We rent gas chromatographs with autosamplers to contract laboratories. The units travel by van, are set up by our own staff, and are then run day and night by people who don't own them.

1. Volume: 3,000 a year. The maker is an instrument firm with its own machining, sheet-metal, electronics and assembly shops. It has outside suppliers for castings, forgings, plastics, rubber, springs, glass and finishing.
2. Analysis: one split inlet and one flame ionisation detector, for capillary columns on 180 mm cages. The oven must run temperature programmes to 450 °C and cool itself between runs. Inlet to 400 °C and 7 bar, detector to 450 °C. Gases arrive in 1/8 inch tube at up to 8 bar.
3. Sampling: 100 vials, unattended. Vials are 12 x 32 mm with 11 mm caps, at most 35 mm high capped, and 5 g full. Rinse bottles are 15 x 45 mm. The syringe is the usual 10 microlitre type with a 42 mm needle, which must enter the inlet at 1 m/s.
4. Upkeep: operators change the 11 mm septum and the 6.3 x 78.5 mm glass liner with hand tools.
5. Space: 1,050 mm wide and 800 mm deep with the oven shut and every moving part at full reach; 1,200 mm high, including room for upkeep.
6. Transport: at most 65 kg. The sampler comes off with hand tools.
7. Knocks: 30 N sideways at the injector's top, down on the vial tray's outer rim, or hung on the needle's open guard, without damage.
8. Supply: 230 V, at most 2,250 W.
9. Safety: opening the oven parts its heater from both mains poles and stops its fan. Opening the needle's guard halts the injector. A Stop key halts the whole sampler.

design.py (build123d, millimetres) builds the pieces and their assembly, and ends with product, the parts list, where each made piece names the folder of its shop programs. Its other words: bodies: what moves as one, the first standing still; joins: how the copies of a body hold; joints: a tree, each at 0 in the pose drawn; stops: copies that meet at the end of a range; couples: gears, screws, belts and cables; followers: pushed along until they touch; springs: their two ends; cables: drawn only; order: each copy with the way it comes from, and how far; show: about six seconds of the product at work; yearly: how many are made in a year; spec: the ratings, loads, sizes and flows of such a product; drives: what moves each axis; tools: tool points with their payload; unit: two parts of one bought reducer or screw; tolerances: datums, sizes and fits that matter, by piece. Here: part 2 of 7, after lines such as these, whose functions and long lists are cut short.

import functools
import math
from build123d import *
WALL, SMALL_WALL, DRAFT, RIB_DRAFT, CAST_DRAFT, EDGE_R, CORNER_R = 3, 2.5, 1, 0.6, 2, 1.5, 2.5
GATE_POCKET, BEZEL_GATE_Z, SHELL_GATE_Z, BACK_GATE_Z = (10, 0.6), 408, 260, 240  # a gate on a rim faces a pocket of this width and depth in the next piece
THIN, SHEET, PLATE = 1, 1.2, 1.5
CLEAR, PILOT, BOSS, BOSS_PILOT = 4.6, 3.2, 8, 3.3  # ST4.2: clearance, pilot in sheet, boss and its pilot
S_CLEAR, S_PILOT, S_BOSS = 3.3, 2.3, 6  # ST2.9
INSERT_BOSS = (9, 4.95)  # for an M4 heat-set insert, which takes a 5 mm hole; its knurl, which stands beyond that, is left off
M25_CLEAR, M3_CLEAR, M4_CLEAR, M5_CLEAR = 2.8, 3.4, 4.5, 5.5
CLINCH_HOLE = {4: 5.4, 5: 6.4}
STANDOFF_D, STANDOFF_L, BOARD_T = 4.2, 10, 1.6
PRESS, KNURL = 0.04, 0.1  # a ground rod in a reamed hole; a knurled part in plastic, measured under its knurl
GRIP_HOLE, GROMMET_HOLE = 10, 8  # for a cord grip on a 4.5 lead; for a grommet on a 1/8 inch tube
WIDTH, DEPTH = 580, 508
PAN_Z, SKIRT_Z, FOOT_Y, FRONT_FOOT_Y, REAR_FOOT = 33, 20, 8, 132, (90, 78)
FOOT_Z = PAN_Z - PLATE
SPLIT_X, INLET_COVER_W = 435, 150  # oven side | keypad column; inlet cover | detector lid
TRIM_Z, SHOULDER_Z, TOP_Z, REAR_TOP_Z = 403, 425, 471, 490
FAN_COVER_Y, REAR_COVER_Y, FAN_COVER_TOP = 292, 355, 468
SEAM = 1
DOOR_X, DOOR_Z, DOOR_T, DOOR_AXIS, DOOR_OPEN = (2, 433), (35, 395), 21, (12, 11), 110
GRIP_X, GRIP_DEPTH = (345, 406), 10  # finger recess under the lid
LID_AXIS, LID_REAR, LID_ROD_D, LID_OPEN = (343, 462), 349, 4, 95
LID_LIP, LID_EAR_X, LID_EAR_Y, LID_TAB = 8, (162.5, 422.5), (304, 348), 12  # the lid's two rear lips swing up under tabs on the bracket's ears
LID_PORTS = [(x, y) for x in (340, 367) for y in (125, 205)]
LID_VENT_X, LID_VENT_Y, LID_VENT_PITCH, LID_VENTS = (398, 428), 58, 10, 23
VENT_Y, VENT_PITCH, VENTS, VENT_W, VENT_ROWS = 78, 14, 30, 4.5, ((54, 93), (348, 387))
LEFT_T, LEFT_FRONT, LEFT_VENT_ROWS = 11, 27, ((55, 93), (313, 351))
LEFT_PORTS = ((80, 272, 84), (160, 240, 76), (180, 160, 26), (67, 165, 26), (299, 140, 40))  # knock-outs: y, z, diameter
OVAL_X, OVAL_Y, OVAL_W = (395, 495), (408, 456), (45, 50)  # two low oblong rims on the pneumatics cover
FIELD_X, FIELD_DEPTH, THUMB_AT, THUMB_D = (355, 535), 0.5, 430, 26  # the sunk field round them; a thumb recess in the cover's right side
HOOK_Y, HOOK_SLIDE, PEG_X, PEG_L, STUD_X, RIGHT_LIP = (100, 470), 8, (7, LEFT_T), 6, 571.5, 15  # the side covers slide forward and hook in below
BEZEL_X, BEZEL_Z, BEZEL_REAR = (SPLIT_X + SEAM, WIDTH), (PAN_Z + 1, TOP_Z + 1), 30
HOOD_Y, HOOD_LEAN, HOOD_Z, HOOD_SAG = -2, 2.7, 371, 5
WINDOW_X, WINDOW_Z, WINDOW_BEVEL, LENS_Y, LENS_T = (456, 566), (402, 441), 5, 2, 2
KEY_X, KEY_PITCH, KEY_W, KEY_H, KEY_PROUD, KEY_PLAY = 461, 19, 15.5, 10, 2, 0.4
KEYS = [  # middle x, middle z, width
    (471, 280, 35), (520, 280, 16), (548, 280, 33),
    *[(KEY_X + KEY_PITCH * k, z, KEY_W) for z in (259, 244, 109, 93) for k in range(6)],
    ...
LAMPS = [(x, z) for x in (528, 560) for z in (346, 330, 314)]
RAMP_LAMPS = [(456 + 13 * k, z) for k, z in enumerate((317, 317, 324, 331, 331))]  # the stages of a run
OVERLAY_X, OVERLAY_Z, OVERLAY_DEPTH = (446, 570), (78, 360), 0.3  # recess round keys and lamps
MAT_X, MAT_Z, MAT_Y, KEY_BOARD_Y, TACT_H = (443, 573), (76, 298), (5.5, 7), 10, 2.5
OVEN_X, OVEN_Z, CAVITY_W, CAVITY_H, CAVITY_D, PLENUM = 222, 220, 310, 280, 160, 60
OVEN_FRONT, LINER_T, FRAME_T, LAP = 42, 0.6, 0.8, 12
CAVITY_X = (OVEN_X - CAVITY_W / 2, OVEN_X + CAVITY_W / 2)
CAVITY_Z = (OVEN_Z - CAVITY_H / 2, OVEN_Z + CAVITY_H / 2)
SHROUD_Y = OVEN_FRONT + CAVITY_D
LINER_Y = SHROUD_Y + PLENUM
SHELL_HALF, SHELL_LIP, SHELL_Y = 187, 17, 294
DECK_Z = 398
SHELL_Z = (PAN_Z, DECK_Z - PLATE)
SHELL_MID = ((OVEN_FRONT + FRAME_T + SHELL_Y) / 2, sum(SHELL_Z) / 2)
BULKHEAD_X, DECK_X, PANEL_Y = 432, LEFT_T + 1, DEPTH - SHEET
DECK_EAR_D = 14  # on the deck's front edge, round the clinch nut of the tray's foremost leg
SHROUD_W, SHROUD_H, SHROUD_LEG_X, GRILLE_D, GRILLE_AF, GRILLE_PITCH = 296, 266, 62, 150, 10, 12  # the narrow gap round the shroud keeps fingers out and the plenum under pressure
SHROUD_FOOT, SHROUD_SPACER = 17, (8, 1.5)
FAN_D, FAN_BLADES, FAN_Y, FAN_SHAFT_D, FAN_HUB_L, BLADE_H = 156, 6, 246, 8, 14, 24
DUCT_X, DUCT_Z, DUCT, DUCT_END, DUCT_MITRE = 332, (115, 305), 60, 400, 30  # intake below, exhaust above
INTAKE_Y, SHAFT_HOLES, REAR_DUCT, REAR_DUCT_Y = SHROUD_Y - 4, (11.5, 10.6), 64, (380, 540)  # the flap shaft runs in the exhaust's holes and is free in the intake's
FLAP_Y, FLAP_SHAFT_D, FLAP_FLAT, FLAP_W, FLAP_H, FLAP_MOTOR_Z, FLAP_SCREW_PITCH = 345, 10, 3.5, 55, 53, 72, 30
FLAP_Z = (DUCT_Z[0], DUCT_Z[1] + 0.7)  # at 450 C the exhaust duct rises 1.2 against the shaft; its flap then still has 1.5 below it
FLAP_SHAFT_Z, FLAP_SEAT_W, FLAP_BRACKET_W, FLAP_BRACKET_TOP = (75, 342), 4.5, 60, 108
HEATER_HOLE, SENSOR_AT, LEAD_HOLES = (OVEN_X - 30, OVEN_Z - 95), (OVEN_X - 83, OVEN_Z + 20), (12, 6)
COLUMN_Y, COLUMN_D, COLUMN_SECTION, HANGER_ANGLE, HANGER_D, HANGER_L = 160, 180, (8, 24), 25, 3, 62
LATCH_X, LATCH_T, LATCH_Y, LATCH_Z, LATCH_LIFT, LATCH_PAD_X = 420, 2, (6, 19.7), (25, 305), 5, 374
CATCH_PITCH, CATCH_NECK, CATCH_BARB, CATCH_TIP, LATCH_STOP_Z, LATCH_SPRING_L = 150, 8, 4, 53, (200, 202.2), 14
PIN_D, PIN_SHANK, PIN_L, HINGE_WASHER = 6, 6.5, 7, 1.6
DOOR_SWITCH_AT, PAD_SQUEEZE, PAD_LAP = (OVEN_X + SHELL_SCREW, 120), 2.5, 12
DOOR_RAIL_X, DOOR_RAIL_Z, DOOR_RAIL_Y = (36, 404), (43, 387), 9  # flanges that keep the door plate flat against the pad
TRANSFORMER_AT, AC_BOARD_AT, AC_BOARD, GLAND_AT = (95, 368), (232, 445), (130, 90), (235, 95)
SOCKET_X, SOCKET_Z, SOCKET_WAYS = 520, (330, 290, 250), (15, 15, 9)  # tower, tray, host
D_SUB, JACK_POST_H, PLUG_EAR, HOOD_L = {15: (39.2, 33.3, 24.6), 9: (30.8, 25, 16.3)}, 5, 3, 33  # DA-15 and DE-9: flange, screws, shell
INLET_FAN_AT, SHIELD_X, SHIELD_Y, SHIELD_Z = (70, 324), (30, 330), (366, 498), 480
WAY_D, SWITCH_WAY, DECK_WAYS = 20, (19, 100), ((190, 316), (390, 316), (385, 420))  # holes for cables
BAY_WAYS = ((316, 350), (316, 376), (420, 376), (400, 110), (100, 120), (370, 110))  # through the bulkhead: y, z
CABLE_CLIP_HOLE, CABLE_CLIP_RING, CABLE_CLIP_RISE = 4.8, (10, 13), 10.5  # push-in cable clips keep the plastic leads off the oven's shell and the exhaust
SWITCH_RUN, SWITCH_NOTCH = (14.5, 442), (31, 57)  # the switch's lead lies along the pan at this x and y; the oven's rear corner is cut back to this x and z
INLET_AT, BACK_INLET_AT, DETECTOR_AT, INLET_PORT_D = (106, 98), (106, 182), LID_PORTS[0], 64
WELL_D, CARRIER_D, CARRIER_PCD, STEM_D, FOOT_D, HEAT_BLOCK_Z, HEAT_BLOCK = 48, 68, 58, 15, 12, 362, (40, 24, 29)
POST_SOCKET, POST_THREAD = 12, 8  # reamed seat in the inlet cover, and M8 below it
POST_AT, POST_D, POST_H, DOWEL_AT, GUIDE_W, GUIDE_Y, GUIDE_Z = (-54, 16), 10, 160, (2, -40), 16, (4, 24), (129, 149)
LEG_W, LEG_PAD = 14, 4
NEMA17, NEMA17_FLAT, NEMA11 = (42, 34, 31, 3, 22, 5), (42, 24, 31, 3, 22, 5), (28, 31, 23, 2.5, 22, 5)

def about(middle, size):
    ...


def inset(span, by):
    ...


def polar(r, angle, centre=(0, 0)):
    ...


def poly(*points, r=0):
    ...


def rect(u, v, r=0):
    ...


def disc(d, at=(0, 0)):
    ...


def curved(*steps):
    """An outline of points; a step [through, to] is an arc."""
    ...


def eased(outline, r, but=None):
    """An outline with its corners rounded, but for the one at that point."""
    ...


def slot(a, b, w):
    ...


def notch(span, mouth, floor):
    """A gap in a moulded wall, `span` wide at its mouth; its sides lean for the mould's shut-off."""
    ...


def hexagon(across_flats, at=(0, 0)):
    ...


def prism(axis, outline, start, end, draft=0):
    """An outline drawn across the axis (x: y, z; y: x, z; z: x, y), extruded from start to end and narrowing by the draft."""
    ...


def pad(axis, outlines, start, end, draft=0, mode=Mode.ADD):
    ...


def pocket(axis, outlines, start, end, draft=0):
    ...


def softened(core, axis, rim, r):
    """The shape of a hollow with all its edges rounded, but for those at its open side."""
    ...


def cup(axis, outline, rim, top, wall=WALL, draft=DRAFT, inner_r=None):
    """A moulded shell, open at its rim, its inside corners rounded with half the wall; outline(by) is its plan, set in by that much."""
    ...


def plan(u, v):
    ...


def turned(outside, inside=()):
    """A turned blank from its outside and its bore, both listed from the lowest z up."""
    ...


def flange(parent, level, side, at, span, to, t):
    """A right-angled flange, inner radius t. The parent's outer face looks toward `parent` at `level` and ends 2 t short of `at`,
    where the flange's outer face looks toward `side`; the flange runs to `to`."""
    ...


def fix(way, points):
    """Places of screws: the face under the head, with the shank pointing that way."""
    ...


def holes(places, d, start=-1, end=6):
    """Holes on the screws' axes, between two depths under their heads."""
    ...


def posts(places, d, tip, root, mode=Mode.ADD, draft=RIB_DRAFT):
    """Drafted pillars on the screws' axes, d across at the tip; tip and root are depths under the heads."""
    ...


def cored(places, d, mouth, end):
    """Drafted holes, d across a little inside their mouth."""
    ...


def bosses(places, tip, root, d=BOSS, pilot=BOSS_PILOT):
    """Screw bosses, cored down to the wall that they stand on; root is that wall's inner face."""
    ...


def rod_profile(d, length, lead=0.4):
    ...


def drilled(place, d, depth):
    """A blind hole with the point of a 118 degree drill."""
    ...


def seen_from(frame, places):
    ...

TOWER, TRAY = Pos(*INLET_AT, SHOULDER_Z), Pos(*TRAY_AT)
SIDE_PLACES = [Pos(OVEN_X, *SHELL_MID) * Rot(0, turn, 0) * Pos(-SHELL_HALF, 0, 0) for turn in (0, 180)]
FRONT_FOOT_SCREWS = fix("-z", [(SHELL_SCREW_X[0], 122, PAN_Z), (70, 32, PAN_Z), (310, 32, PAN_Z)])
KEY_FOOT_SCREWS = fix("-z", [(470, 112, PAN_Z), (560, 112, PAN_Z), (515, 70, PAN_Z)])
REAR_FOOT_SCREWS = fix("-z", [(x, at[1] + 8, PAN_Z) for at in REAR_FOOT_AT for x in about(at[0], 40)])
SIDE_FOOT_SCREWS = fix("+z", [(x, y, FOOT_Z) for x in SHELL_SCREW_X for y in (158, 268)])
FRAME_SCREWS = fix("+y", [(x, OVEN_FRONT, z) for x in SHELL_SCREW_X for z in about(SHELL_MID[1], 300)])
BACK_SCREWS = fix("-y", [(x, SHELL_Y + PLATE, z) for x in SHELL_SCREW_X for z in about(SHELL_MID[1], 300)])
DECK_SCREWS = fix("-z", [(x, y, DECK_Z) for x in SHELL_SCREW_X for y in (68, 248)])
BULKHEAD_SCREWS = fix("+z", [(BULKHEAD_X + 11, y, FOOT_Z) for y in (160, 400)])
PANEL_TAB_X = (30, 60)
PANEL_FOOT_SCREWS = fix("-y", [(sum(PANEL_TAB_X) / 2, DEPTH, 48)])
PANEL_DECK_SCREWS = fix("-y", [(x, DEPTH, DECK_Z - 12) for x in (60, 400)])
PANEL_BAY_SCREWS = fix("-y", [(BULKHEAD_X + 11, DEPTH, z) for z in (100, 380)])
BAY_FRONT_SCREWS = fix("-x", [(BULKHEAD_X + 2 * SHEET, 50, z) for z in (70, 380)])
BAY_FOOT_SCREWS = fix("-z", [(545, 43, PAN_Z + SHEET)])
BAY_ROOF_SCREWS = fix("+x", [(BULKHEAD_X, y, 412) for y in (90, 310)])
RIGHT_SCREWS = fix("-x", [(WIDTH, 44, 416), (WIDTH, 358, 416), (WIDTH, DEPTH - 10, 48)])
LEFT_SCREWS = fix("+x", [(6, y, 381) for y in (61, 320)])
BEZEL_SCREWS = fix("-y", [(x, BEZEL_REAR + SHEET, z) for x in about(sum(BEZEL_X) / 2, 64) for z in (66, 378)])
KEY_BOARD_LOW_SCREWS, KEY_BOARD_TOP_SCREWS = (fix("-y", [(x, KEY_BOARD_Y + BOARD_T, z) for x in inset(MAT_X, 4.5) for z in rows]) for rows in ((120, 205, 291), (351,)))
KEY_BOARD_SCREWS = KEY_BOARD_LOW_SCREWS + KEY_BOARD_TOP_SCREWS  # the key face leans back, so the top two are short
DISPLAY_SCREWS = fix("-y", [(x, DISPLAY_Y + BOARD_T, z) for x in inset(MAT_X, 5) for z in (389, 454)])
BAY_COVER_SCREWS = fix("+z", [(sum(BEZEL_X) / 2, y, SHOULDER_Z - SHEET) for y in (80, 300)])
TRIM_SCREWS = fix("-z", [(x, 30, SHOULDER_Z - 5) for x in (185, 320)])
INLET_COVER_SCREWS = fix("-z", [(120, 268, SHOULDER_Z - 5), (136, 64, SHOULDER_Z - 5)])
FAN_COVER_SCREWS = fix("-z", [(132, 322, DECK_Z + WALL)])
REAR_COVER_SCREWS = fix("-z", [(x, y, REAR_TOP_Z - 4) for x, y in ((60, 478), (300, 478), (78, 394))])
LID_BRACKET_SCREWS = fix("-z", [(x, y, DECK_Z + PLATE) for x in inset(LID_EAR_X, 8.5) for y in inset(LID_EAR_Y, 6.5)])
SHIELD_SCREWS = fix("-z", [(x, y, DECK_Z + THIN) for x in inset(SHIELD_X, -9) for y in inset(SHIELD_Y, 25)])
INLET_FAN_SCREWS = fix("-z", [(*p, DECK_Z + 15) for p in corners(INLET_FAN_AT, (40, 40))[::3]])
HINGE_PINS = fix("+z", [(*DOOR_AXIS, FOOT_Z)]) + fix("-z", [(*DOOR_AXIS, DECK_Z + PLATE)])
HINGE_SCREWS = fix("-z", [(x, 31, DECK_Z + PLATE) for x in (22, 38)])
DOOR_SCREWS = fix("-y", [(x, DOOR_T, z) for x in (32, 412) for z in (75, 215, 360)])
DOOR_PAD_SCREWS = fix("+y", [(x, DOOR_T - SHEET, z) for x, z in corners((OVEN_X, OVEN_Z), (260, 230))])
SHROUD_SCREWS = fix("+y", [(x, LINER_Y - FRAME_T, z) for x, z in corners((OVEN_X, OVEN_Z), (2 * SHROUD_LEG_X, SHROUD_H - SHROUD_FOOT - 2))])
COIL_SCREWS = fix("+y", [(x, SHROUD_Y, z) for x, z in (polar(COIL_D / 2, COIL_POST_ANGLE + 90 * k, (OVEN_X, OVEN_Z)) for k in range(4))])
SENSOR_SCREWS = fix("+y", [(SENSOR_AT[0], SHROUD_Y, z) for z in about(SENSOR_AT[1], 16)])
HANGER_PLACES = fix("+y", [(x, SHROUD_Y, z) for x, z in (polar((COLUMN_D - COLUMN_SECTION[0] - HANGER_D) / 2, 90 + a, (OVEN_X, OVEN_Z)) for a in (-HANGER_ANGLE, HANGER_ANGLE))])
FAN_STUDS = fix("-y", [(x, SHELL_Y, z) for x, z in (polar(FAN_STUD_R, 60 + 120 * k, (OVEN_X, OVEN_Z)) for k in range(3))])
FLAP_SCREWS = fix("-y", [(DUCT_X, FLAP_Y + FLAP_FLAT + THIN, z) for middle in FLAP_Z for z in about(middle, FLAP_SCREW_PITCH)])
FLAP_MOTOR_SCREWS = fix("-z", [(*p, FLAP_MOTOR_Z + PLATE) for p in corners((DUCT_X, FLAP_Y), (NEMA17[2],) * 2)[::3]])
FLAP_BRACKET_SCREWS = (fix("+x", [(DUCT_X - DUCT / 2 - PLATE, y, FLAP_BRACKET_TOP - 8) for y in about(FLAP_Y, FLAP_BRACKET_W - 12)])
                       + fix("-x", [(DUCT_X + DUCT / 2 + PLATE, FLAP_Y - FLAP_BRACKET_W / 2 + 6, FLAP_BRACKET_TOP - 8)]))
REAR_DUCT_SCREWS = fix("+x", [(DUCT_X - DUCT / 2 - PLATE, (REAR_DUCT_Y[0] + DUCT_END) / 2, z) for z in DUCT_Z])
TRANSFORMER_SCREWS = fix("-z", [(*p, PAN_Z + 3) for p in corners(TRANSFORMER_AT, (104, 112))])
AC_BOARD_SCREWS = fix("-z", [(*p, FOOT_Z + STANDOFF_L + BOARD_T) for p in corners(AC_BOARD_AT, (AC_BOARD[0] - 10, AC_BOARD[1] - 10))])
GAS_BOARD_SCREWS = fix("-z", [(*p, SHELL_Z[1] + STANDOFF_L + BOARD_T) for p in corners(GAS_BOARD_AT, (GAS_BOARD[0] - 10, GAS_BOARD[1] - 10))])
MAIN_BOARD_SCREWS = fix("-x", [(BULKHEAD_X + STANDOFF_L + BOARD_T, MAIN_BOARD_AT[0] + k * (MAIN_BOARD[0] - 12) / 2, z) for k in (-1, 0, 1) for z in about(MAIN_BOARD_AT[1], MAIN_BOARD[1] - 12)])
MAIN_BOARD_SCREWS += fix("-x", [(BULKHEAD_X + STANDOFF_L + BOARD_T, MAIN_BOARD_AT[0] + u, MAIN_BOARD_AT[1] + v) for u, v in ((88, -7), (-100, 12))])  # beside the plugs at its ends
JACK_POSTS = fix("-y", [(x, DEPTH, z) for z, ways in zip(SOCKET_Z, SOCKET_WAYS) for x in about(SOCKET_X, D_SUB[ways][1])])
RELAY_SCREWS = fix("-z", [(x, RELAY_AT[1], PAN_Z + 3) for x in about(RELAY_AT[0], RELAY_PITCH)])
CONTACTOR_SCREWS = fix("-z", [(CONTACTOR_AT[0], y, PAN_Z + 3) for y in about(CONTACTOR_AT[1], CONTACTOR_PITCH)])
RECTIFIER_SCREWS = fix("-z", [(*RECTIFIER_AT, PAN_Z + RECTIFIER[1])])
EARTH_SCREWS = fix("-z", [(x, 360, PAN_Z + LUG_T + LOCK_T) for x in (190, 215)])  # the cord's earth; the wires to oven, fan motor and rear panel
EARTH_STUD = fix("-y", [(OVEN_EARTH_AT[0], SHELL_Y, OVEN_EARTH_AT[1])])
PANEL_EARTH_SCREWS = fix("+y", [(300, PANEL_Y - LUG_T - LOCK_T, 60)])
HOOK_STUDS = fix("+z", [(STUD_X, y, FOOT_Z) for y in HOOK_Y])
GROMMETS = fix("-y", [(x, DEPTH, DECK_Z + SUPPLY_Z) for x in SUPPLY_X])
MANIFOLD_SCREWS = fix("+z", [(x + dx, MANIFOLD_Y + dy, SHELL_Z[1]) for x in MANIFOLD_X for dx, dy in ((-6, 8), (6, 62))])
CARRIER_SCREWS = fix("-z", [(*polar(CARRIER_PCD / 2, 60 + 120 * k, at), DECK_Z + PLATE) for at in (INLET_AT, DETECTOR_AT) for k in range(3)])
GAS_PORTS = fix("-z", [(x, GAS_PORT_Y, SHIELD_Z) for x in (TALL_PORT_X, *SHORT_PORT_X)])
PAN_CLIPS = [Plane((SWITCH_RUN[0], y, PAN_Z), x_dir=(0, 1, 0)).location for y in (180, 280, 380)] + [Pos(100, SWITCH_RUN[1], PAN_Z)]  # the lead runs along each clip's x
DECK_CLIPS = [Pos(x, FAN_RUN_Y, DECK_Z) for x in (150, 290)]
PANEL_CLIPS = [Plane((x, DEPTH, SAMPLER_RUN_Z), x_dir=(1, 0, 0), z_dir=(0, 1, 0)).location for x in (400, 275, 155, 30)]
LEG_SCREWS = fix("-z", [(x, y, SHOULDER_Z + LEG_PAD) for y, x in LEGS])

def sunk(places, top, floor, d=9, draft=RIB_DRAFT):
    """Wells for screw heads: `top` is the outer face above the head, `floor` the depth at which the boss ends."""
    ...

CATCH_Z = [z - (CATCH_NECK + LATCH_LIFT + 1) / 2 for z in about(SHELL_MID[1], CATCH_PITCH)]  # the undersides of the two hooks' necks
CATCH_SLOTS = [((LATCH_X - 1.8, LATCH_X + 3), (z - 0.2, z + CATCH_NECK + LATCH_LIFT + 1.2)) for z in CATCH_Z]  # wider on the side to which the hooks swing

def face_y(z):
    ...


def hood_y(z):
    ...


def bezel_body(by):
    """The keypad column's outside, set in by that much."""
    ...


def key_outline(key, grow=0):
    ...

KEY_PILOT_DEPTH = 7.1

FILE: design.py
def make_bezel():
    with BuildPart() as bezel:
        add(bezel_body(0))
        add(softened(bezel_body(WALL).solid(), "y", BEZEL_REAR, WALL / 2), mode=Mode.SUBTRACT)
        pad("y", rect(inset(WINDOW_X, -WINDOW_BEVEL - 1), inset(WINDOW_Z, -WINDOW_BEVEL - 1)), hood_y(HOOD_Z), LENS_Y, DRAFT)  # seat of the lens
        pocket("x", poly((-40, 385), (hood_y(385), 385), (hood_y(455), 455), (-40, 455)), *inset(WINDOW_X, -WINDOW_BEVEL - 2))
        pocket("y", rect(inset(WINDOW_X, -WINDOW_BEVEL - 3), inset(WINDOW_Z, -WINDOW_BEVEL - 3)), LENS_Y - 1 - WINDOW_BEVEL - 3, LENS_Y - 1, 45)
        pocket("y", rect(WINDOW_X, WINDOW_Z), LENS_Y - 1.5, LENS_Y + 1)
        for screw in BEZEL_SCREWS:
            z = screw.position.Z
            bosses([screw], SHEET, screw.position.Y - (hood_y if z > HOOD_Z else face_y)(z) - WALL + 0.2, *INSERT_BOSS)
        for screw in KEY_BOARD_SCREWS + DISPLAY_SCREWS:
            z = screw.position.Z
            bosses([screw], BOARD_T, screw.position.Y - (hood_y if z > HOOD_Z else face_y)(z) - WALL + 0.2, S_BOSS, S_PILOT)
        for screw in KEY_BOARD_TOP_SCREWS:  # room for the screw's point
            cored([screw], S_PILOT, BOARD_T - 0.1, KEY_PILOT_DEPTH)
        low, high = OVERLAY_Z
        pocket("x", poly(*((face_y(z) + by, z) for z, by in ((low, -1), (low, OVERLAY_DEPTH), (high, OVERLAY_DEPTH), (high, -1)))), *OVERLAY_X)
        for z in (269.5, 219, 121):  # ribs that hold the mat
            pad("y", rect(inset(MAT_X, 12), about(z, 2)), face_y(z) + WALL - 0.5, MAT_Y[0], RIB_DRAFT)
        add([prism("y", key_outline(key, KEY_PLAY + 0.04), face_y(key[1]) - 0.5, face_y(key[1]) + WALL + 0.5, RIB_DRAFT) for key in KEYS], mode=Mode.SUBTRACT)
        pocket("y", [disc(2.5, at) for at in LAMPS + RAMP_LAMPS], -5, 8)
    return bezel.part


def make_keypad():
    with BuildPart() as mat:
        pad("y", rect(MAT_X, MAT_Z, 3), *MAT_Y)
        pad("y", [rect(about(x, 2), inset(MAT_Z, 12)) for x in inset(MAT_X, 9.5)] + [rect(inset(MAT_X, 12), about(z, 2)) for z in (269.5, 219, 121)], MAT_Y[1], KEY_BOARD_Y)  # ribs on the board
        pad("y", [disc(3, key[:2]) for key in KEYS], MAT_Y[1], KEY_BOARD_Y - TACT_H - 0.1)
        add([prism("y", key_outline(key), MAT_Y[0], face_y(key[1]) - KEY_PROUD, RIB_DRAFT) for key in KEYS])
        holes(KEY_BOARD_SCREWS, S_BOSS + 0.5, 0, 10)
    return mat.part


def make_lens():
    with BuildPart() as lens:
        pad("y", rect(inset(WINDOW_X, -5), inset(WINDOW_Z, -5), 2), LENS_Y, LENS_Y + LENS_T)
    return lens.part


BAY_COVER_PLAN = plan(BEZEL_X, (BEZEL_REAR + 0.5, REAR_COVER_Y - SEAM))


def make_electronics_cover():
    with BuildPart() as cover:
        cup("z", BAY_COVER_PLAN, SHOULDER_Z, TOP_Z + 1)
        bosses(BAY_COVER_SCREWS, SHEET, SHEET + TOP_Z + 1 - WALL - SHOULDER_Z, *INSERT_BOSS)
        pad("z", [rect(inset(BEZEL_X, 2), about(y, 1.8)) for y in (140, 240)], TOP_Z - 1.5, TOP_Z - 11, RIB_DRAFT)
    return cover.part


LID_X = (INLET_COVER_W + SEAM, SPLIT_X - SEAM)
LID_PLAN, LID_NOTCH = plan(LID_X, (0, LID_REAR)), notch(inset(LID_X, LID_LIP), SHOULDER_Z, TOP_Z - WALL)


def make_detector_lid():
    with BuildPart() as lid:
        cup("z", LID_PLAN, SHOULDER_Z, TOP_Z)
        pocket("y", LID_NOTCH, *about(LID_REAR, 4 * WALL))  # the rear is open between the lips
        pad("z", [rect(inset(LID_X, 2), about(y, 1.8)) for y in (42, 300)], TOP_Z - WALL + 0.5, TOP_Z - 12, RIB_DRAFT)
        vents = [rect(LID_VENT_X, about(LID_VENT_Y + LID_VENT_PITCH * k, 4)) for k in range(LID_VENTS)]
        ways = [poly((176, y - 6), (196, y - 10), (196, y + 10), (176, y + 6), r=2) for _, y in (INLET_AT, BACK_INLET_AT)]
        pocket("z", [disc(20, at) for at in LID_PORTS] + vents + ways, TOP_Z - WALL, TOP_Z + 1)
        pocket("x", disc(LID_ROD_D - KNURL, LID_AXIS), *inset(LID_X, -1))
    return lid.part


def trim_plan(by):
    middle, half = sum(GRIP_X) / 2, (GRIP_X[1] - GRIP_X[0]) / 2
    r = (half ** 2 + GRIP_DEPTH ** 2) / (2 * GRIP_DEPTH)
    a, b = about(middle, 2 * math.sqrt((r + by) ** 2 - (r - GRIP_DEPTH + by) ** 2))
    return eased(curved((LID_X[0] + by, by), (a, by), [(middle, GRIP_DEPTH + by), (b, by)],
                        (LID_X[1] - by, by), (LID_X[1] - by, 30 - by), (LID_X[1] - 14 - by, 44 - by), (LID_X[0] + by, 44 - by)), 0 if by else CORNER_R)


def make_front_trim():
    with BuildPart() as trim:
        cup("z", trim_plan, TRIM_Z, SHOULDER_Z)
        sunk(TRIM_SCREWS, -5, SHOULDER_Z - 5 - DECK_Z)
    return trim.part


INLET_COVER_PLAN = plan((0, INLET_COVER_W), (0, FAN_COVER_Y - SEAM))
TRAY_SCREWS = [TRAY * p for p in LEG_SCREWS]
POST_PLACE = [TOWER * Pos(*POST_AT)]


LINE_SLITS = [((35, x - 30), about(y, 3)) for x, y in (INLET_AT, BACK_INLET_AT)]  # for transfer lines


LEAD_NOTCH, TUBE_NOTCH = (poly((a, TRIM_Z - 1), (b, TRIM_Z - 1), (b - 2, TRIM_Z + 13), (a + 2, TRIM_Z + 13)) for a, b in ((74, 112), (68, 118)))


def make_inlet_cover(machined=True):
    """Die-cast: it is the bracket of the tray and of the tower's post, and stands on the warm deck."""
    depth, post = SHOULDER_Z - DECK_Z, (INLET_AT[0] + POST_AT[0], INLET_AT[1] + POST_AT[1])
    feet = [(p.position.X, p.position.Y) for p in TRAY_SCREWS]
    with BuildPart() as cover:
        cup("z", INLET_COVER_PLAN, TRIM_Z, SHOULDER_Z, draft=CAST_DRAFT, inner_r=1)
        sunk(INLET_COVER_SCREWS, -5, depth - 5, draft=CAST_DRAFT)
        for x, y in [*feet, (post[0] + 18, post[1])]:  # a rib under each of the tray's legs and under the post stands on the deck, the foremost on the hinge plate
            pad("z", rect((2, x), about(y, 3.6)), SHOULDER_Z - WALL + 0.5, DECK_Z + PLATE * (y < OVEN_FRONT), CAST_DRAFT)
            pocket("y", poly((0, DECK_Z - 1), (DECK_X + 3.5, DECK_Z - 1), (DECK_X + 3, TRIM_Z), (0, TRIM_Z)), *about(y, 4))
        pad("z", [slot(post, foot, 3.2) for foot in feet[:2]], SHOULDER_Z - WALL + 0.5, TRIM_Z + 2, CAST_DRAFT)  # ribs from the post to the nearest screws
        posts(TRAY_SCREWS, BOSS + 2, depth + LEG_PAD, LEG_PAD + 1, draft=CAST_DRAFT)
        posts(TRAY_SCREWS, CLEAR, 0, 35, Mode.SUBTRACT, CAST_DRAFT)
        posts(POST_PLACE, 15, depth - 1, 1, draft=CAST_DRAFT)
        posts(POST_PLACE, 5.2, depth, -1, Mode.SUBTRACT, CAST_DRAFT)
        pocket("z", [disc(INLET_PORT_D, at) for at in (INLET_AT, BACK_INLET_AT)], SHOULDER_Z - WALL, SHOULDER_Z, CAST_DRAFT)
        dowel, to_post = (TOWER * Pos(*DOWEL_AT)).position, math.degrees(math.atan2(POST_AT[1] - DOWEL_AT[1], POST_AT[0] - DOWEL_AT[0]))
        pocket("z", slot(*(polar(r, to_post, (dowel.X, dowel.Y)) for r in (-0.5, 0.5)), BOSS + 0.5), SHOULDER_Z - WALL, SHOULDER_Z, CAST_DRAFT)  # aims the tower's needle
        pocket("z", [rect(*slit) for slit in LINE_SLITS], SHOULDER_Z, SHOULDER_Z - WALL, CAST_DRAFT)
        pocket("x", LEAD_NOTCH, INLET_COVER_W - 5, INLET_COVER_W + 1)  # way for the inlet's leads
        pocket("y", TUBE_NOTCH, FAN_COVER_Y - 6, FAN_COVER_Y)  # way for its tubes and the blower's air
        if machined:
            holes(POST_PLACE, POST_THREAD, 0, depth)
            holes(POST_PLACE, POST_D, 0, POST_SOCKET - 0.5)
            drilled(POST_PLACE[0], POST_D - 0.2, POST_SOCKET)
    return cover.part


FAN_COVER_PLAN = plan((0, INLET_COVER_W - 0.5), (FAN_COVER_Y, REAR_COVER_Y - SEAM))


def make_fan_cover():
    with BuildPart() as cover:
        cup("z", FAN_COVER_PLAN, SHOULDER_Z + 0.5, FAN_COVER_TOP)
        sunk(FAN_COVER_SCREWS, DECK_Z + WALL - FAN_COVER_TOP, WALL)
        pocket("z", [rect(about(26 + 8.5 * k, 4), (FAN_COVER_Y + 12, REAR_COVER_Y - 13)) for k in range(11)], FAN_COVER_TOP - WALL, FAN_COVER_TOP + 1)
    return cover.part


REAR_COVER_PLAN, REAR_COVER_FIELD = plan((0, WIDTH), (REAR_COVER_Y, DEPTH)), rect(FIELD_X, inset((REAR_COVER_Y, DEPTH), 14), 4)
THUMB_RECESS = disc(THUMB_D, (THUMB_AT, SHOULDER_Z + 0.5))


def rear_cover_seam():
    """A groove down the cover's front, in line with the gap between lid and keypad column."""
    low, high = SHOULDER_Z + 0.5, REAR_TOP_Z + 1
    lean = (high - low) * math.tan(math.radians(DRAFT))
    return prism("x", poly((REAR_COVER_Y - 1, low), (REAR_COVER_Y + FIELD_DEPTH, low), (REAR_COVER_Y + FIELD_DEPTH + lean, high), (REAR_COVER_Y - 1, high)), *about(SPLIT_X, SEAM))


def make_pneumatics_cover():
    with BuildPart() as cover:
        cup("z", REAR_COVER_PLAN, SHOULDER_Z + 0.5, REAR_TOP_Z)
        sunk(REAR_COVER_SCREWS, -4, REAR_TOP_Z - 4 - SHIELD_Z)
        pad("z", [rect(about(x, 1.8), inset((REAR_COVER_Y, DEPTH), 2)) for x in (345, 545)], REAR_TOP_Z - WALL + 0.5, REAR_TOP_Z - 14, RIB_DRAFT)
        holes(GAS_PORTS, 15, -12, -5)
        floor = REAR_TOP_Z - FIELD_DEPTH
        pocket("z", REAR_COVER_FIELD, REAR_TOP_Z, floor)
        for x in OVAL_X:
            pad("z", slot(*((x, y) for y in OVAL_Y), OVAL_W[1]), floor, REAR_TOP_Z + 1)
            pocket("z", slot(*((x, y) for y in OVAL_Y), OVAL_W[0]), floor, REAR_TOP_Z + 1)
        add(rear_cover_seam(), mode=Mode.SUBTRACT)
        pocket("x", THUMB_RECESS, WIDTH - 1, WIDTH)
    return cover.part


def left_plan(by):
    front, low = LEFT_FRONT + by, PAN_Z + 0.5 + by
    return poly((front, low), (DEPTH - by, low), (DEPTH - by, SHOULDER_Z - by), (FAN_COVER_Y + by, SHOULDER_Z - by), (FAN_COVER_Y + by, TRIM_Z - SEAM - by), (front, TRIM_Z - SEAM - by), r=0 if by else CORNER_R)


def make_left_cover():
    with BuildPart() as cover:
        cup("x", left_plan, LEFT_T, 0)
        pad("x", [rect((LEFT_FRONT + 2, DEPTH - 2), about(z, 1.8)) for z in (105, 196, 362)] + [rect(about(y, 1.8), (105, 362)) for y in (225, 351, 449)], WALL - 0.5, LEFT_T - 1, RIB_DRAFT)
        for y, z, d in LEFT_PORTS:
            pad("x", disc(d + 10, (y, z)), WALL - 0.5, LEFT_T - 2, RIB_DRAFT)
        for y, z, d in LEFT_PORTS:
            pocket("x", disc(d + 6, (y, z)), LEFT_T, WALL, RIB_DRAFT)
        sunk(LEFT_SCREWS, -6, DECK_X - 6)
        pad("x", [rect(about(y, PEG_L), (FOOT_Z + 0.2, PAN_Z + 2)) for y in HOOK_Y], *PEG_X[::-1], RIB_DRAFT)
        vents = [rect(about(VENT_Y + VENT_PITCH * k, VENT_W), row) for row in LEFT_VENT_ROWS for k in range(VENTS) if row[0] < 100 or k > 3]
        marks = [slot(polar(d / 2, a - 200 / d, (y, z)), polar(d / 2, a + 200 / d, (y, z)), 2) for y, z, d in LEFT_PORTS for a in range(15, 360, 30 if d > 50 else 90)]
        pocket("x", vents + marks, -1, WALL)
    return cover.part


def hook_slot(edge, across, y, way):
    """An L-shaped slot from a sheet's left edge: a peg enters HOOK_SLIDE further along `way`, then slides to y."""
    near, far = across
    return poly(*((x, y + way * v) for x, v in ((edge, HOOK_SLIDE - 3.5), (near, HOOK_SLIDE - 3.5), (near, -3.5), (far, -3.5), (far, HOOK_SLIDE + 3.5), (edge, HOOK_SLIDE + 3.5))))


def make_right_cover():
    low, high = PAN_Z + 0.5, SHOULDER_Z - 0.5
    with BuildPart() as cover:
        pad("x", rect((BEZEL_REAR + 1, DEPTH), (low + 2 * THIN, high)), WIDTH - THIN, WIDTH)
        flange("+x", WIDTH, "-z", low, (BEZEL_REAR + 1, DEPTH), WIDTH - RIGHT_LIP, THIN)
        pocket("z", [hook_slot(WIDTH - RIGHT_LIP - 1, about(STUD_X, 4.6), y, -1) for y in HOOK_Y], low - 1, low + THIN)
        pocket("x", [slot((y, a + VENT_W / 2), (y, b - VENT_W / 2), VENT_W) for a, b in VENT_ROWS for y in (VENT_Y + VENT_PITCH * k for k in range(VENTS))], WIDTH - 2, WIDTH + 1)
        holes(RIGHT_SCREWS, CLEAR)
    return cover.part

# ================================================================ Chassis and oven

def make_base_pan():
    side_span, rear_span = (FRONT_FOOT_Y + 1, DEPTH - REAR_FOOT[1] - 1), inset((0, WIDTH), REAR_FOOT[0] + 1)
    with BuildPart() as pan:
        pad("z", poly((3, 4), (31, 4), (31, 26), (SPLIT_X + 3, 26), (SPLIT_X + 3, 14), (WIDTH - 3, 14), (WIDTH - 3, DEPTH - 3), (3, DEPTH - 3), r=2), FOOT_Z, PAN_Z)
        flange("+z", PAN_Z, "-x", 0, side_span, SKIRT_Z, PLATE)
        flange("+z", PAN_Z, "+x", WIDTH, side_span, SKIRT_Z, PLATE)
        flange("+z", PAN_Z, "+y", DEPTH, rear_span, SKIRT_Z, PLATE)
        pocket("z", [disc(GRIP_HOLE, SWITCH_WAY), rect(inset(PANEL_TAB_X, -2), (PANEL_Y - 2 * PLATE, DEPTH)),
                     *(hook_slot(2, inset(PEG_X, -0.4), y, 1) for y in HOOK_Y)], FOOT_Z - 1, PAN_Z + 1)
        flange("-z", FOOT_Z, "+y", PANEL_Y, PANEL_TAB_X, 56, PLATE)
        holes(FRONT_FOOT_SCREWS + KEY_FOOT_SCREWS + REAR_FOOT_SCREWS + SIDE_FOOT_SCREWS + BULKHEAD_SCREWS, CLEAR)
        holes(HOOK_STUDS, 4)
        holes(PAN_CLIPS, CABLE_CLIP_HOLE)
        holes(PANEL_FOOT_SCREWS + BAY_FOOT_SCREWS, PILOT)
        holes(TRANSFORMER_SCREWS, CLINCH_HOLE[5])
        holes(EARTH_SCREWS + RELAY_SCREWS + CONTACTOR_SCREWS + RECTIFIER_SCREWS, CLINCH_HOLE[4], -1, 10)
        holes(AC_BOARD_SCREWS, STANDOFF_D, 0, 13)
        holes(HINGE_PINS[:1], PIN_SHANK)
    return pan.part


def duct_outline(z, grow=0):
    return rect(about(DUCT_X, DUCT + 2 * grow), about(z, DUCT + 2 * grow), 3 + grow)


def back_wall_ways(grow):
    return [*(duct_outline(z, grow) for z in DUCT_Z), disc(FAN_SHAFT_D + 4, (OVEN_X, OVEN_Z)), disc(LEAD_HOLES[0], HEATER_HOLE), disc(LEAD_HOLES[1], SENSOR_AT)]


LINER_FRONT = OVEN_FRONT + 2 * FRAME_T + 0.1


def make_liner():
    span = inset(CAVITY_X, -LINER_T)
    with BuildPart() as liner:
        pad("y", rect(span, inset(CAVITY_Z, LINER_T)), LINER_Y, LINER_Y + LINER_T)
        flange("+y", LINER_Y + LINER_T, "-z", CAVITY_Z[0] - LINER_T, span, LINER_FRONT, LINER_T)
        flange("+y", LINER_Y + LINER_T, "+z", CAVITY_Z[1] + LINER_T, span, LINER_FRONT, LINER_T)
        pocket("y", back_wall_ways(0.05), LINER_Y - 1, LINER_Y + 1)
        pocket("z", [disc(FOOT_D + 2, at) for at in (INLET_AT, DETECTOR_AT)], CAVITY_Z[1] - 1, CAVITY_Z[1] + 1)
        holes(SHROUD_SCREWS, CLEAR)
    return liner.part


def make_liner_side():
    depth, height = (LINER_FRONT, LINER_Y - 2 * LINER_T), about(0, CAVITY_H - 4 * LINER_T)
    with BuildPart() as side:
        pad("x", rect(depth, height), -LINER_T, 0)
        flange("-x", -LINER_T, "+z", CAVITY_H / 2, depth, LAP, LINER_T)
        flange("-x", -LINER_T, "-z", -CAVITY_H / 2, depth, LAP, LINER_T)
        flange("-x", -LINER_T, "+y", LINER_Y, height, LAP, LINER_T)
    return side.part


SHELL_X = about(OVEN_X, 2 * (SHELL_HALF + SHELL_LIP))


def make_oven_frame():
    lap = OVEN_FRONT + LAP
    with BuildPart() as frame:
        pad("y", rect(SHELL_X, inset(SHELL_Z, 1), 2), OVEN_FRONT, OVEN_FRONT + FRAME_T)
        pocket("y", rect(inset(CAVITY_X, -FRAME_T), inset(CAVITY_Z, -FRAME_T)), OVEN_FRONT - 1, OVEN_FRONT + 2)
        for side, at, span in (("+z", CAVITY_Z[0] + FRAME_T, CAVITY_X), ("-z", CAVITY_Z[1] - FRAME_T, CAVITY_X), ("+x", CAVITY_X[0] + FRAME_T, CAVITY_Z), ("-x", CAVITY_X[1] - FRAME_T, CAVITY_Z)):
            flange("-y", OVEN_FRONT, side, at, inset(span, LAP + 2), lap, FRAME_T)
        holes(FRAME_SCREWS, CLEAR)
        pocket("y", [disc(6.4, DOOR_SWITCH_AT), *(rect(*way) for way in CATCH_SLOTS)], OVEN_FRONT - 1, OVEN_FRONT + 2)
    return frame.part


def make_oven_side():
    depth, height = about(0, SHELL_Y - OVEN_FRONT - FRAME_T), about(0, SHELL_Z[1] - SHELL_Z[0])
    both = lambda places: [p for place in SIDE_PLACES for p in seen_from(place, places) if abs(p.position.X) < SHELL_LIP]
    with BuildPart() as side:
        pad("x", rect(inset(depth, 2 * THIN), inset(height, 2 * THIN)), 0, THIN)
        for way, at, span in (("-y", depth[0], height), ("+y", depth[1], (SWITCH_NOTCH[1] - SHELL_MID[1], height[1])), ("-z", height[0], depth), ("+z", height[1], depth)):
            flange("+x", THIN, way, at, inset(span, 2 * THIN), -SHELL_LIP, THIN)
        holes(both(SIDE_FOOT_SCREWS + FRAME_SCREWS + BACK_SCREWS + DECK_SCREWS), PILOT)
        notch = (SWITCH_WAY[1] - 8 - SHELL_MID[0], FRONT_FOOT_SCREWS[0].position.Y + 6 - SHELL_MID[0])
        pocket("z", rect((-SHELL_LIP - 1, -3.3), notch), height[0] - 1, height[0] + THIN)  # room for the switch's leads and a foot's screw
        holes(both(fix("+y", [(DOOR_SWITCH_AT[0], OVEN_FRONT, DOOR_SWITCH_AT[1])])), 7)
        pocket("y", [rect([OVEN_X + SHELL_HALF - u for u in x], [v - SHELL_MID[1] for v in z]) for x, z in CATCH_SLOTS], depth[0] - 1, depth[0] + THIN)
    return side.part


def make_oven_back():
    with BuildPart() as back:
        pad("y", rect(SHELL_X, SHELL_Z, 2), SHELL_Y, SHELL_Y + PLATE)
        pocket("y", [*back_wall_ways(1), rect((0, SWITCH_NOTCH[0]), (0, SWITCH_NOTCH[1]), 3)], SHELL_Y - 1, SHELL_Y + 2)
        holes(BACK_SCREWS, CLEAR)
        holes(SHROUD_SCREWS, PILOT, 30, 40)
        holes(FAN_STUDS + EARTH_STUD, 4, -3, 1)
    return back.part


def make_deck():
    ear = TRAY_SCREWS[0].position
    with BuildPart() as deck:
        pad("z", rect((DECK_X + 2 * PLATE, BULKHEAD_X - 0.5), (DOOR_T + 1, PANEL_Y - 2 * PLATE), 1.5), SHELL_Z[1], DECK_Z)
        pad("z", disc(DECK_EAR_D, (ear.X, ear.Y)), SHELL_Z[1], DECK_Z)
        flange("+z", DECK_Z, "-x", DECK_X, (46, PANEL_Y - 6), 372, PLATE)
        flange("+z", DECK_Z, "+y", PANEL_Y, (DECK_X + 6, BULKHEAD_X - 4), 376, PLATE)
        pocket("z", [disc(WELL_D, INLET_AT), disc(WELL_D, DETECTOR_AT), *(disc(WAY_D, at) for at in DECK_WAYS)], SHELL_Z[1] - 1, DECK_Z + 1)
        holes(DECK_SCREWS, CLEAR)
        holes(LEFT_SCREWS + PANEL_DECK_SCREWS, PILOT, 0, 9)
        holes(TRAY_SCREWS, CLINCH_HOLE[4], 0, 35)
        holes(TRIM_SCREWS + INLET_COVER_SCREWS + FAN_COVER_SCREWS + LID_BRACKET_SCREWS + SHIELD_SCREWS + CARRIER_SCREWS + HINGE_SCREWS, PILOT, 0, 35)
        holes(INLET_FAN_SCREWS, S_PILOT, 0, 20)
        holes(MANIFOLD_SCREWS, M3_CLEAR)
        holes(DECK_CLIPS, CABLE_CLIP_HOLE)
        holes(GAS_BOARD_SCREWS, STANDOFF_D, 0, 13)
    return deck.part


def make_bulkhead():
    with BuildPart() as wall:
        pad("x", rect((BEZEL_REAR + 2, PANEL_Y - 2 * SHEET), (PAN_Z + 2 * SHEET, SHOULDER_Z - 1.5)), BULKHEAD_X, BULKHEAD_X + SHEET)
        flange("-x", BULKHEAD_X, "-z", PAN_Z, (62, 486), BULKHEAD_X + 19, SHEET)
        flange("-x", BULKHEAD_X, "+y", PANEL_Y, (PAN_Z + 6, 400), BULKHEAD_X + 19, SHEET)
        pocket("x", [disc(WAY_D, at) for at in BAY_WAYS], BULKHEAD_X - 1, BULKHEAD_X + 2)
        holes(BAY_ROOF_SCREWS, CLEAR)
        holes(BULKHEAD_SCREWS + BAY_FRONT_SCREWS + PANEL_BAY_SCREWS, PILOT)
        holes(MAIN_BOARD_SCREWS, STANDOFF_D, 0, 13)
    return wall.part


REAR_VENTS = [(x + VENT_PITCH * k, z) for x, count in ((50, 16), (466, 7)) for z in (160, 210) for k in range(count)]


def make_rear_panel():
    with BuildPart() as panel:
        pad("y", rect((DECK_X, WIDTH - THIN - 2 * SHEET), (PAN_Z + 2 * SHEET, SHOULDER_Z - 0.5)), PANEL_Y, DEPTH)
        flange("+y", DEPTH, "-z", PAN_Z, (PANEL_TAB_X[1] + 12, WIDTH - RIGHT_LIP - 2), DEPTH - 19, SHEET)
        flange("+y", DEPTH, "+x", WIDTH - THIN, (PAN_Z + 7, 404), DEPTH - 19, SHEET)
        ways = [*(duct_outline(z, 3.5) for z in DUCT_Z), disc(16.2, GLAND_AT), *(rect(about(SOCKET_X, D_SUB[n][2] + 1.4), about(z, 11), 1) for z, n in zip(SOCKET_Z, SOCKET_WAYS))]
        pocket("y", ways + [slot((x, z - 17), (x, z + 17), VENT_W) for x, z in REAR_VENTS], PANEL_Y - 1, DEPTH + 1)
        holes(PANEL_FOOT_SCREWS + PANEL_DECK_SCREWS + PANEL_BAY_SCREWS, CLEAR)
        holes(JACK_POSTS, M3_CLEAR)
        holes(RIGHT_SCREWS, PILOT)
        holes(GROMMETS, GROMMET_HOLE)
        holes(PANEL_CLIPS, CABLE_CLIP_HOLE)
        holes(PANEL_EARTH_SCREWS, CLINCH_HOLE[4])
    return panel.part


BAY_X, BAY_WINDOW = BULKHEAD_X + SHEET, (508, 330)


def make_bay_front():
    with BuildPart() as front:
        pad("y", rect((BAY_X + 2 * SHEET, WIDTH - 2), (PAN_Z + 2 * SHEET, SHOULDER_Z - 2)), BEZEL_REAR, BEZEL_REAR + SHEET)
        flange("-y", BEZEL_REAR, "-x", BAY_X, (PAN_Z + 5, 392), 58, SHEET)
        flange("-y", BEZEL_REAR, "-z", PAN_Z, (480, WIDTH - RIGHT_LIP - 2), 51, SHEET)
        pocket("y", slot((BAY_WINDOW[0] - 20, BAY_WINDOW[1]), (BAY_WINDOW[0] + 20, BAY_WINDOW[1]), 36), BEZEL_REAR - 1, BEZEL_REAR + 2)
        pocket("y", rect(about(BEZEL_X[0], 4 * WALL), about(BEZEL_GATE_Z, GATE_POCKET[0]), 1), BEZEL_REAR - 1, BEZEL_REAR + 2)  # room for the vestige of the bezel's gate
        holes(BEZEL_SCREWS + BAY_FRONT_SCREWS + BAY_FOOT_SCREWS, CLEAR)
    return front.part


def make_bay_roof():
    depth = (BEZEL_REAR + 2, PANEL_Y - 0.5)
    with BuildPart() as roof:
        pad("z", rect(inset((BAY_X, WIDTH - THIN), 2 * SHEET), depth), SHOULDER_Z - SHEET, SHOULDER_Z)
        flange("+z", SHOULDER_Z, "-x", BAY_X, (depth[0], 340), 404, SHEET)
        flange("+z", SHOULDER_Z, "+x", WIDTH - THIN, depth, 408, SHEET)
        holes(BAY_COVER_SCREWS, CLEAR)
        holes(BAY_ROOF_SCREWS + RIGHT_SCREWS, PILOT)
    return roof.part


LUG_Z = (PAN_Z + HINGE_WASHER, DECK_Z - HINGE_WASHER - 0.2)


def make_hinge_plate():
    with BuildPart() as plate:
        pad("z", poly((3, 4), (31, 4), (31, 22), (46, 22), (46, 39), (15, 39), (15, 25), (3, 25), r=2), DECK_Z, DECK_Z + PLATE)
        holes(HINGE_PINS[1:], PIN_SHANK)
        holes(HINGE_SCREWS, CLEAR)
    return plate.part


def make_door_plate():
    lug = (DOOR_X[0] + 4.5, 31)
    with BuildPart() as plate:
        pad("y", [rect((lug[0], DOOR_X[1] - 4), inset(DOOR_RAIL_Z, 2 * SHEET)), rect(lug, inset(LUG_Z, 2 * SHEET))], DOOR_T - SHEET, DOOR_T)
        for side, at in zip(("-z", "+z"), DOOR_RAIL_Z):
            flange("+y", DOOR_T, side, at, DOOR_RAIL_X, DOOR_RAIL_Y, SHEET)
        pocket("y", [rect(about(LATCH_X, LATCH_T + 0.4), (z - CATCH_BARB - 0.5, z + CATCH_NECK + LATCH_LIFT + 0.5)) for z in CATCH_Z], DOOR_T - 2, DOOR_T + 1)  # guide the latch's hooks
        flange("+y", DOOR_T, "-z", LUG_Z[0], lug, 4.5, SHEET)
        flange("+y", DOOR_T, "+z", LUG_Z[1], lug, 4.5, SHEET)
        holes(DOOR_SCREWS, CLEAR)
        holes(DOOR_PAD_SCREWS, M4_CLEAR)
        holes(HINGE_PINS, PIN_D + 0.2)
    return plate.part


GRILLE = [(u, v) for row in range(-7, 8) for k in range(-8, 9)
          if math.hypot(u := row * GRILLE_PITCH * math.sqrt(0.75), v := (k + row % 2 / 2) * GRILLE_PITCH) < (GRILLE_D - GRILLE_AF) / 2]


def make_shroud():
    low, high = about(OVEN_Z, SHROUD_H)
    with BuildPart() as shroud:
        pad("y", rect(about(OVEN_X, SHROUD_W), inset((low, high), 2 * FRAME_T), 4), SHROUD_Y, SHROUD_Y + FRAME_T)
        for x in about(OVEN_X, 2 * SHROUD_LEG_X):
            for out, at, way in (("+z", high, 1), ("-z", low, -1)):
                flange("-y", SHROUD_Y, out, at, about(x, 18), LINER_Y - 2 * FRAME_T, FRAME_T)
                flange(out, at, "+y", LINER_Y, about(x, 18), at - way * SHROUD_FOOT, FRAME_T)
        pocket("y", rect(about(DUCT_X, DUCT + 2), (low - 5, DUCT_Z[0] + DUCT / 2 + 1), 3), SHROUD_Y - 1, SHROUD_Y + 2)
        holes(SHROUD_SCREWS, 9.5, -PLENUM - 1, -PLENUM + 3)  # ways for these screws and their driver
        pocket("y", [hexagon(GRILLE_AF, (OVEN_X + u, OVEN_Z + v)) for u, v in GRILLE], SHROUD_Y - 1, SHROUD_Y + 2)
        holes(SHROUD_SCREWS, CLEAR)
        holes(COIL_SCREWS + SENSOR_SCREWS + HANGER_PLACES + fix("+y", [(SENSOR_AT[0], SHROUD_Y, SENSOR_AT[1])]), M3_CLEAR)
    return shroud.part


def make_shroud_spacer():
    """Lets the shroud's screws clamp metal to metal through the insulation, which earths shroud and liner."""
    d, wall = SHROUD_SPACER
    return make_ring(d - 2 * wall, d, SHELL_Y - LINER_Y - LINER_T)


def make_fan_wheel():
    with BuildPart() as blade:
        pad("z", rect((0, FAN_D / 2 - 1), (-8, 8)), 0, THIN)
        flange("-z", 0, "+y", 10, (40, FAN_D / 2 - 1), BLADE_H, THIN)
    with BuildPart() as wheel:
        pad("z", disc(56), 0, THIN)
        with PolarLocations(0, FAN_BLADES):
            add(blade.part)
        pocket("z", disc(14.1), -1, 2)
    return wheel.part


FAN_HUB = ([(13.4, -1), (14, -0.7), (14, THIN), (20, THIN), (20, FAN_HUB_L + 0.5), (19, FAN_HUB_L + 1)], [(FAN_SHAFT_D, -1), (FAN_SHAFT_D, FAN_HUB_L + 1)])
FAN_SET_SCREW = fix("-x", [(9.5, 0, 8)])


def make_fan_hub():
    with BuildPart() as hub:
        turned(*FAN_HUB)
        holes(FAN_SET_SCREW, 4, -1, 8)
    return hub.part


MITRE_L = DUCT * math.tan(math.radians(DUCT_MITRE))
DUCT_PLACES = [Pos(DUCT_X, 0, z) for z in DUCT_Z]
REAR_DUCT_PLACES = [place * Pos((REAR_DUCT - DUCT) / 2 - PLATE, 0) for place in DUCT_PLACES]  # each lies against the wall that it is screwed to
DUCT_PILOTS = [seen_from(place, screws) for place, screws in zip(DUCT_PLACES, (REAR_DUCT_SCREWS[:1] + FLAP_BRACKET_SCREWS, REAR_DUCT_SCREWS[1:]))]
REAR_DUCT_HOLE = seen_from(REAR_DUCT_PLACES[0], REAR_DUCT_SCREWS[:1])


def square_tube(size, start, end):
    pad("y", rect(about(0, size), about(0, size), 3), start, end)
    pocket("y", rect(about(0, size - 2 * PLATE), about(0, size - 2 * PLATE), 3 - PLATE), start, end)


def make_intake_duct():
    """Leads past the plenum and through the shroud to the fan's suction side."""
    with BuildPart() as duct:
        square_tube(DUCT, INTAKE_Y, DUCT_END)
        pocket("z", disc(SHAFT_HOLES[0], (0, FLAP_Y)), -DUCT, DUCT)
        holes(DUCT_PILOTS[0], PILOT)
    return duct.part


def make_duct():
    """The exhaust: its mitred mouth stands in the plenum, on the fan's pressure side, and faces the swirl."""
    with BuildPart() as duct:
        square_tube(DUCT, LINER_Y - MITRE_L, DUCT_END)
        pocket("x", poly((LINER_Y + MITRE_L, -1.5 * DUCT), (LINER_Y - 2 * MITRE_L, 1.5 * DUCT), (LINER_Y - 2 * MITRE_L, -1.5 * DUCT)), -DUCT, DUCT)
        pocket("z", disc(SHAFT_HOLES[1], (0, FLAP_Y)), -DUCT, DUCT)
        holes(DUCT_PILOTS[1], PILOT)
    return duct.part


def make_rear_duct():
    """Slips over a duct's end once the flap is in."""
    with BuildPart() as duct:
        square_tube(REAR_DUCT, *REAR_DUCT_Y)
        holes(REAR_DUCT_HOLE, CLEAR)
    return duct.part


def make_flap_seat():
    """A flap shuts on it; the motor is stalled against it to find its zero."""
    bore = about(0, DUCT - 2 * PLATE - 0.04)
    with BuildPart() as seat:
        pad("y", rect(bore, bore, 3 - PLATE), -THIN, 0)
        pocket("y", [rect(inset(bore, FLAP_SEAT_W), inset(bore, FLAP_SEAT_W), 1), rect((-DUCT, FLAP_SHAFT_D / 2 + 2), (-DUCT, DUCT))], -2, 1)
    return seat.part


FLAP_AXIS = Pos(DUCT_X, FLAP_Y)
FLAP_SHAFT, FLAP_BORE = ([(d, z + FLAP_SHAFT_Z[0]) for d, z in rod_profile(FLAP_SHAFT_D, FLAP_SHAFT_Z[1] - FLAP_SHAFT_Z[0])[0]],), 18
FLAP_SET_SCREW = fix("-y", [(0, 6, FLAP_SHAFT_Z[0] + 5)])


def make_flap_shaft():
    with BuildPart() as shaft:
        turned(*FLAP_SHAFT)
        drilled(fix("+z", [(0, 0, FLAP_SHAFT_Z[0])])[0], NEMA17[5] - 0.2, FLAP_BORE + 1)
        pocket("z", disc(NEMA17[5]), FLAP_SHAFT_Z[0], FLAP_SHAFT_Z[0] + FLAP_BORE)
        pocket("y", [rect(about(0, 12), about(z, FLAP_H + 1)) for z in FLAP_Z], FLAP_FLAT, FLAP_SHAFT_D)
        holes(seen_from(FLAP_AXIS, FLAP_SCREWS), 3, 0, 12)
        holes(FLAP_SET_SCREW, 3, 0, 6)
    return shaft.part


def make_flap():
    with BuildPart() as flap:
        pad("y", rect(about(0, FLAP_W), about(0, FLAP_H), 2), 0, THIN)
        pocket("y", [disc(M3_CLEAR, (0, z)) for z in about(0, FLAP_SCREW_PITCH)], -1, 2)
    return flap.part


def hat(x, y, foot, top, lip, t):
    """A hat section along y: a roof between x, two legs and two feet."""
    pad("z", rect(inset(x, 2 * t), y), top - t, top)
    for out, back, at, way in (("-x", "+x", x[0], -1), ("+x", "-x", x[1], 1)):
        flange("+z", top, out, at, y, foot + 2 * t, t)
        flange(back, at - way * t, "-z", foot, y, at + way * lip, t)


def make_flap_bracket():
    """Hangs the motor on the intake duct, so that it moves with the ducts as the liner grows."""
    across, along = about(DUCT_X, DUCT + 2 * PLATE), about(FLAP_Y, FLAP_BRACKET_W)
    with BuildPart() as bracket:
        pad("z", rect(inset(across, 2 * PLATE), along), FLAP_MOTOR_Z, FLAP_MOTOR_Z + PLATE)
        for side, at in zip(("-x", "+x"), across):
            flange("-z", FLAP_MOTOR_Z, side, at, along, FLAP_BRACKET_TOP, PLATE)
        pocket("z", disc(NEMA17[4] + 0.4, (DUCT_X, FLAP_Y)), FLAP_MOTOR_Z - 1, FLAP_MOTOR_Z + 3)
        holes(FLAP_MOTOR_SCREWS, M3_CLEAR)
        holes(FLAP_BRACKET_SCREWS, CLEAR)
    return bracket.part


def make_shield():
    with BuildPart() as shield:
        hat(SHIELD_X, SHIELD_Y, DECK_Z, SHIELD_Z, 15, THIN)
        holes(SHIELD_SCREWS, CLEAR)
        holes(REAR_COVER_SCREWS, PILOT, 0, 9)
        holes(GAS_PORTS, 8.2)
    return shield.part


def make_lid_bracket():
    """Each ear is a gusset on a foot with two screws, so a push on the open lid loads it in its own plane."""
    (front, rear), (y, z), open_by = LID_EAR_Y, LID_AXIS, math.radians(LID_OPEN)
    stop = z - (LID_REAR - WALL - y) * math.sin(open_by) - (z - SHOULDER_Z) * math.cos(open_by)  # where the lips' lower edges arrive
    with BuildPart() as bracket:
        pad("z", rect(inset(LID_EAR_X, 2 * PLATE), (rear - 16, rear)), DECK_Z, DECK_Z + PLATE)
        for side, back, at, tip, way in zip(("-x", "+x"), ("+x", "-x"), LID_EAR_X, inset(LID_X, WALL + 1.5), (1, -1)):
            pad("z", rect((at + way * 2 * PLATE, at + way * 14.5), LID_EAR_Y), DECK_Z, DECK_Z + PLATE)
            flange("-z", DECK_Z, side, at, LID_EAR_Y, stop - PLATE, PLATE)
            pad("x", curved((y - 8, z - 3), (rear, z - 3), (rear, z), [(y, z + 5), (y - 5, z)]), at, at + way * PLATE)
            flange(back, at + way * PLATE, "+z", stop + PLATE, (front, front + LID_TAB), tip, PLATE)
        pocket("x", disc(LID_ROD_D + 0.2, LID_AXIS), *LID_X)
        holes(LID_BRACKET_SCREWS, CLEAR)
    return bracket.part


def bar(d, length):
    with BuildPart() as rod:
        turned(*rod_profile(d, length))
    return rod.part


def make_lid_rod():  # knurled at its left end
    return bar(LID_ROD_D, LID_X[1] - LID_X[0])


HANGER_TAIL, HANGER_BEND, HANGER_TIP = 7, 5, 6


def make_hanger():
    with BuildPart() as hanger:
        with BuildLine(Plane.YZ) as path:
            FilletPolyline((HANGER_TAIL, 0), (-HANGER_L - HANGER_BEND, 0), (-HANGER_L - HANGER_BEND, HANGER_BEND + HANGER_TIP), radius=HANGER_BEND)
        with BuildSketch(Plane.XZ.offset(-HANGER_TAIL)):
            Circle(HANGER_D / 2)
        sweep(path=path.line)
    return hanger.part


LATCH_SPRING = dict(wire=0.5, outer=6, active_coils=8, free_length=20, fitted_length=LATCH_SPRING_L)


def coil(spring):
    """A coil spring, drawn as a tube of its fitted length."""
    return make_ring(spring["outer"] - 2 * spring["wire"], spring["outer"], spring["fitted_length"])


def make_latch_spring():
    return coil(LATCH_SPRING)

# ================================================================ Inlet, detector and gas control, from the deck's top

def male(d, z, length, relief=2):
    """An upward M d x 1 spigot: relief, thread, and a plain nose that reaches the floor of its nut."""
    return [(d - 1.6, z), (d - 1.6, z + relief), (d, z + relief), (d, z + length - 2), (d - 1.4, z + length - 2), (d - 1.4, z + length)]


def female(d, z, length):
    """The M d x 1 socket for such a spigot, opening downward."""
    return [(d, z), (d, z + length - 1.8), (d - 1, z + length - 1.8), (d - 1, z + length)]


def flipped(profile):
    return [(d, -z) for d, z in profile[::-1]]


INLET_FOOT, INLET_TOP, SEPTUM_Z = -64, 14, 30
BLOCK_Z = (HEAT_BLOCK_Z - DECK_Z, HEAT_BLOCK_Z + HEAT_BLOCK[2] - DECK_Z)
# Inlet and detector take the same base seal and reducing nut. The nut presses the seal's gold on a bead 0.3 wide, with 430 MPa at 3 kN, and the ferrule seats in the seal itself.
BEAD_D, BEAD_H, SEAL_D, SEAL_Z = (7, 7.6), 0.3, 10.8, (INLET_FOOT - 3.5, INLET_FOOT)
STEM_FOOT = [(BEAD_D[1], INLET_FOOT), (BEAD_D[1] + 2 * BEAD_H, INLET_FOOT + BEAD_H), *flipped(male(FOOT_D, 54, 10 - BEAD_H)), (FOOT_D, -54), (FOOT_D, BLOCK_Z[0]), (STEM_D, BLOCK_Z[0])]
INLET_NECK = [(d, z) for z, ds in ((BLOCK_Z[1], (STEM_D, 9)), (-0.5, (9, STEM_D))) for d in ds]  # keeps the block's heat from O-ring and septum
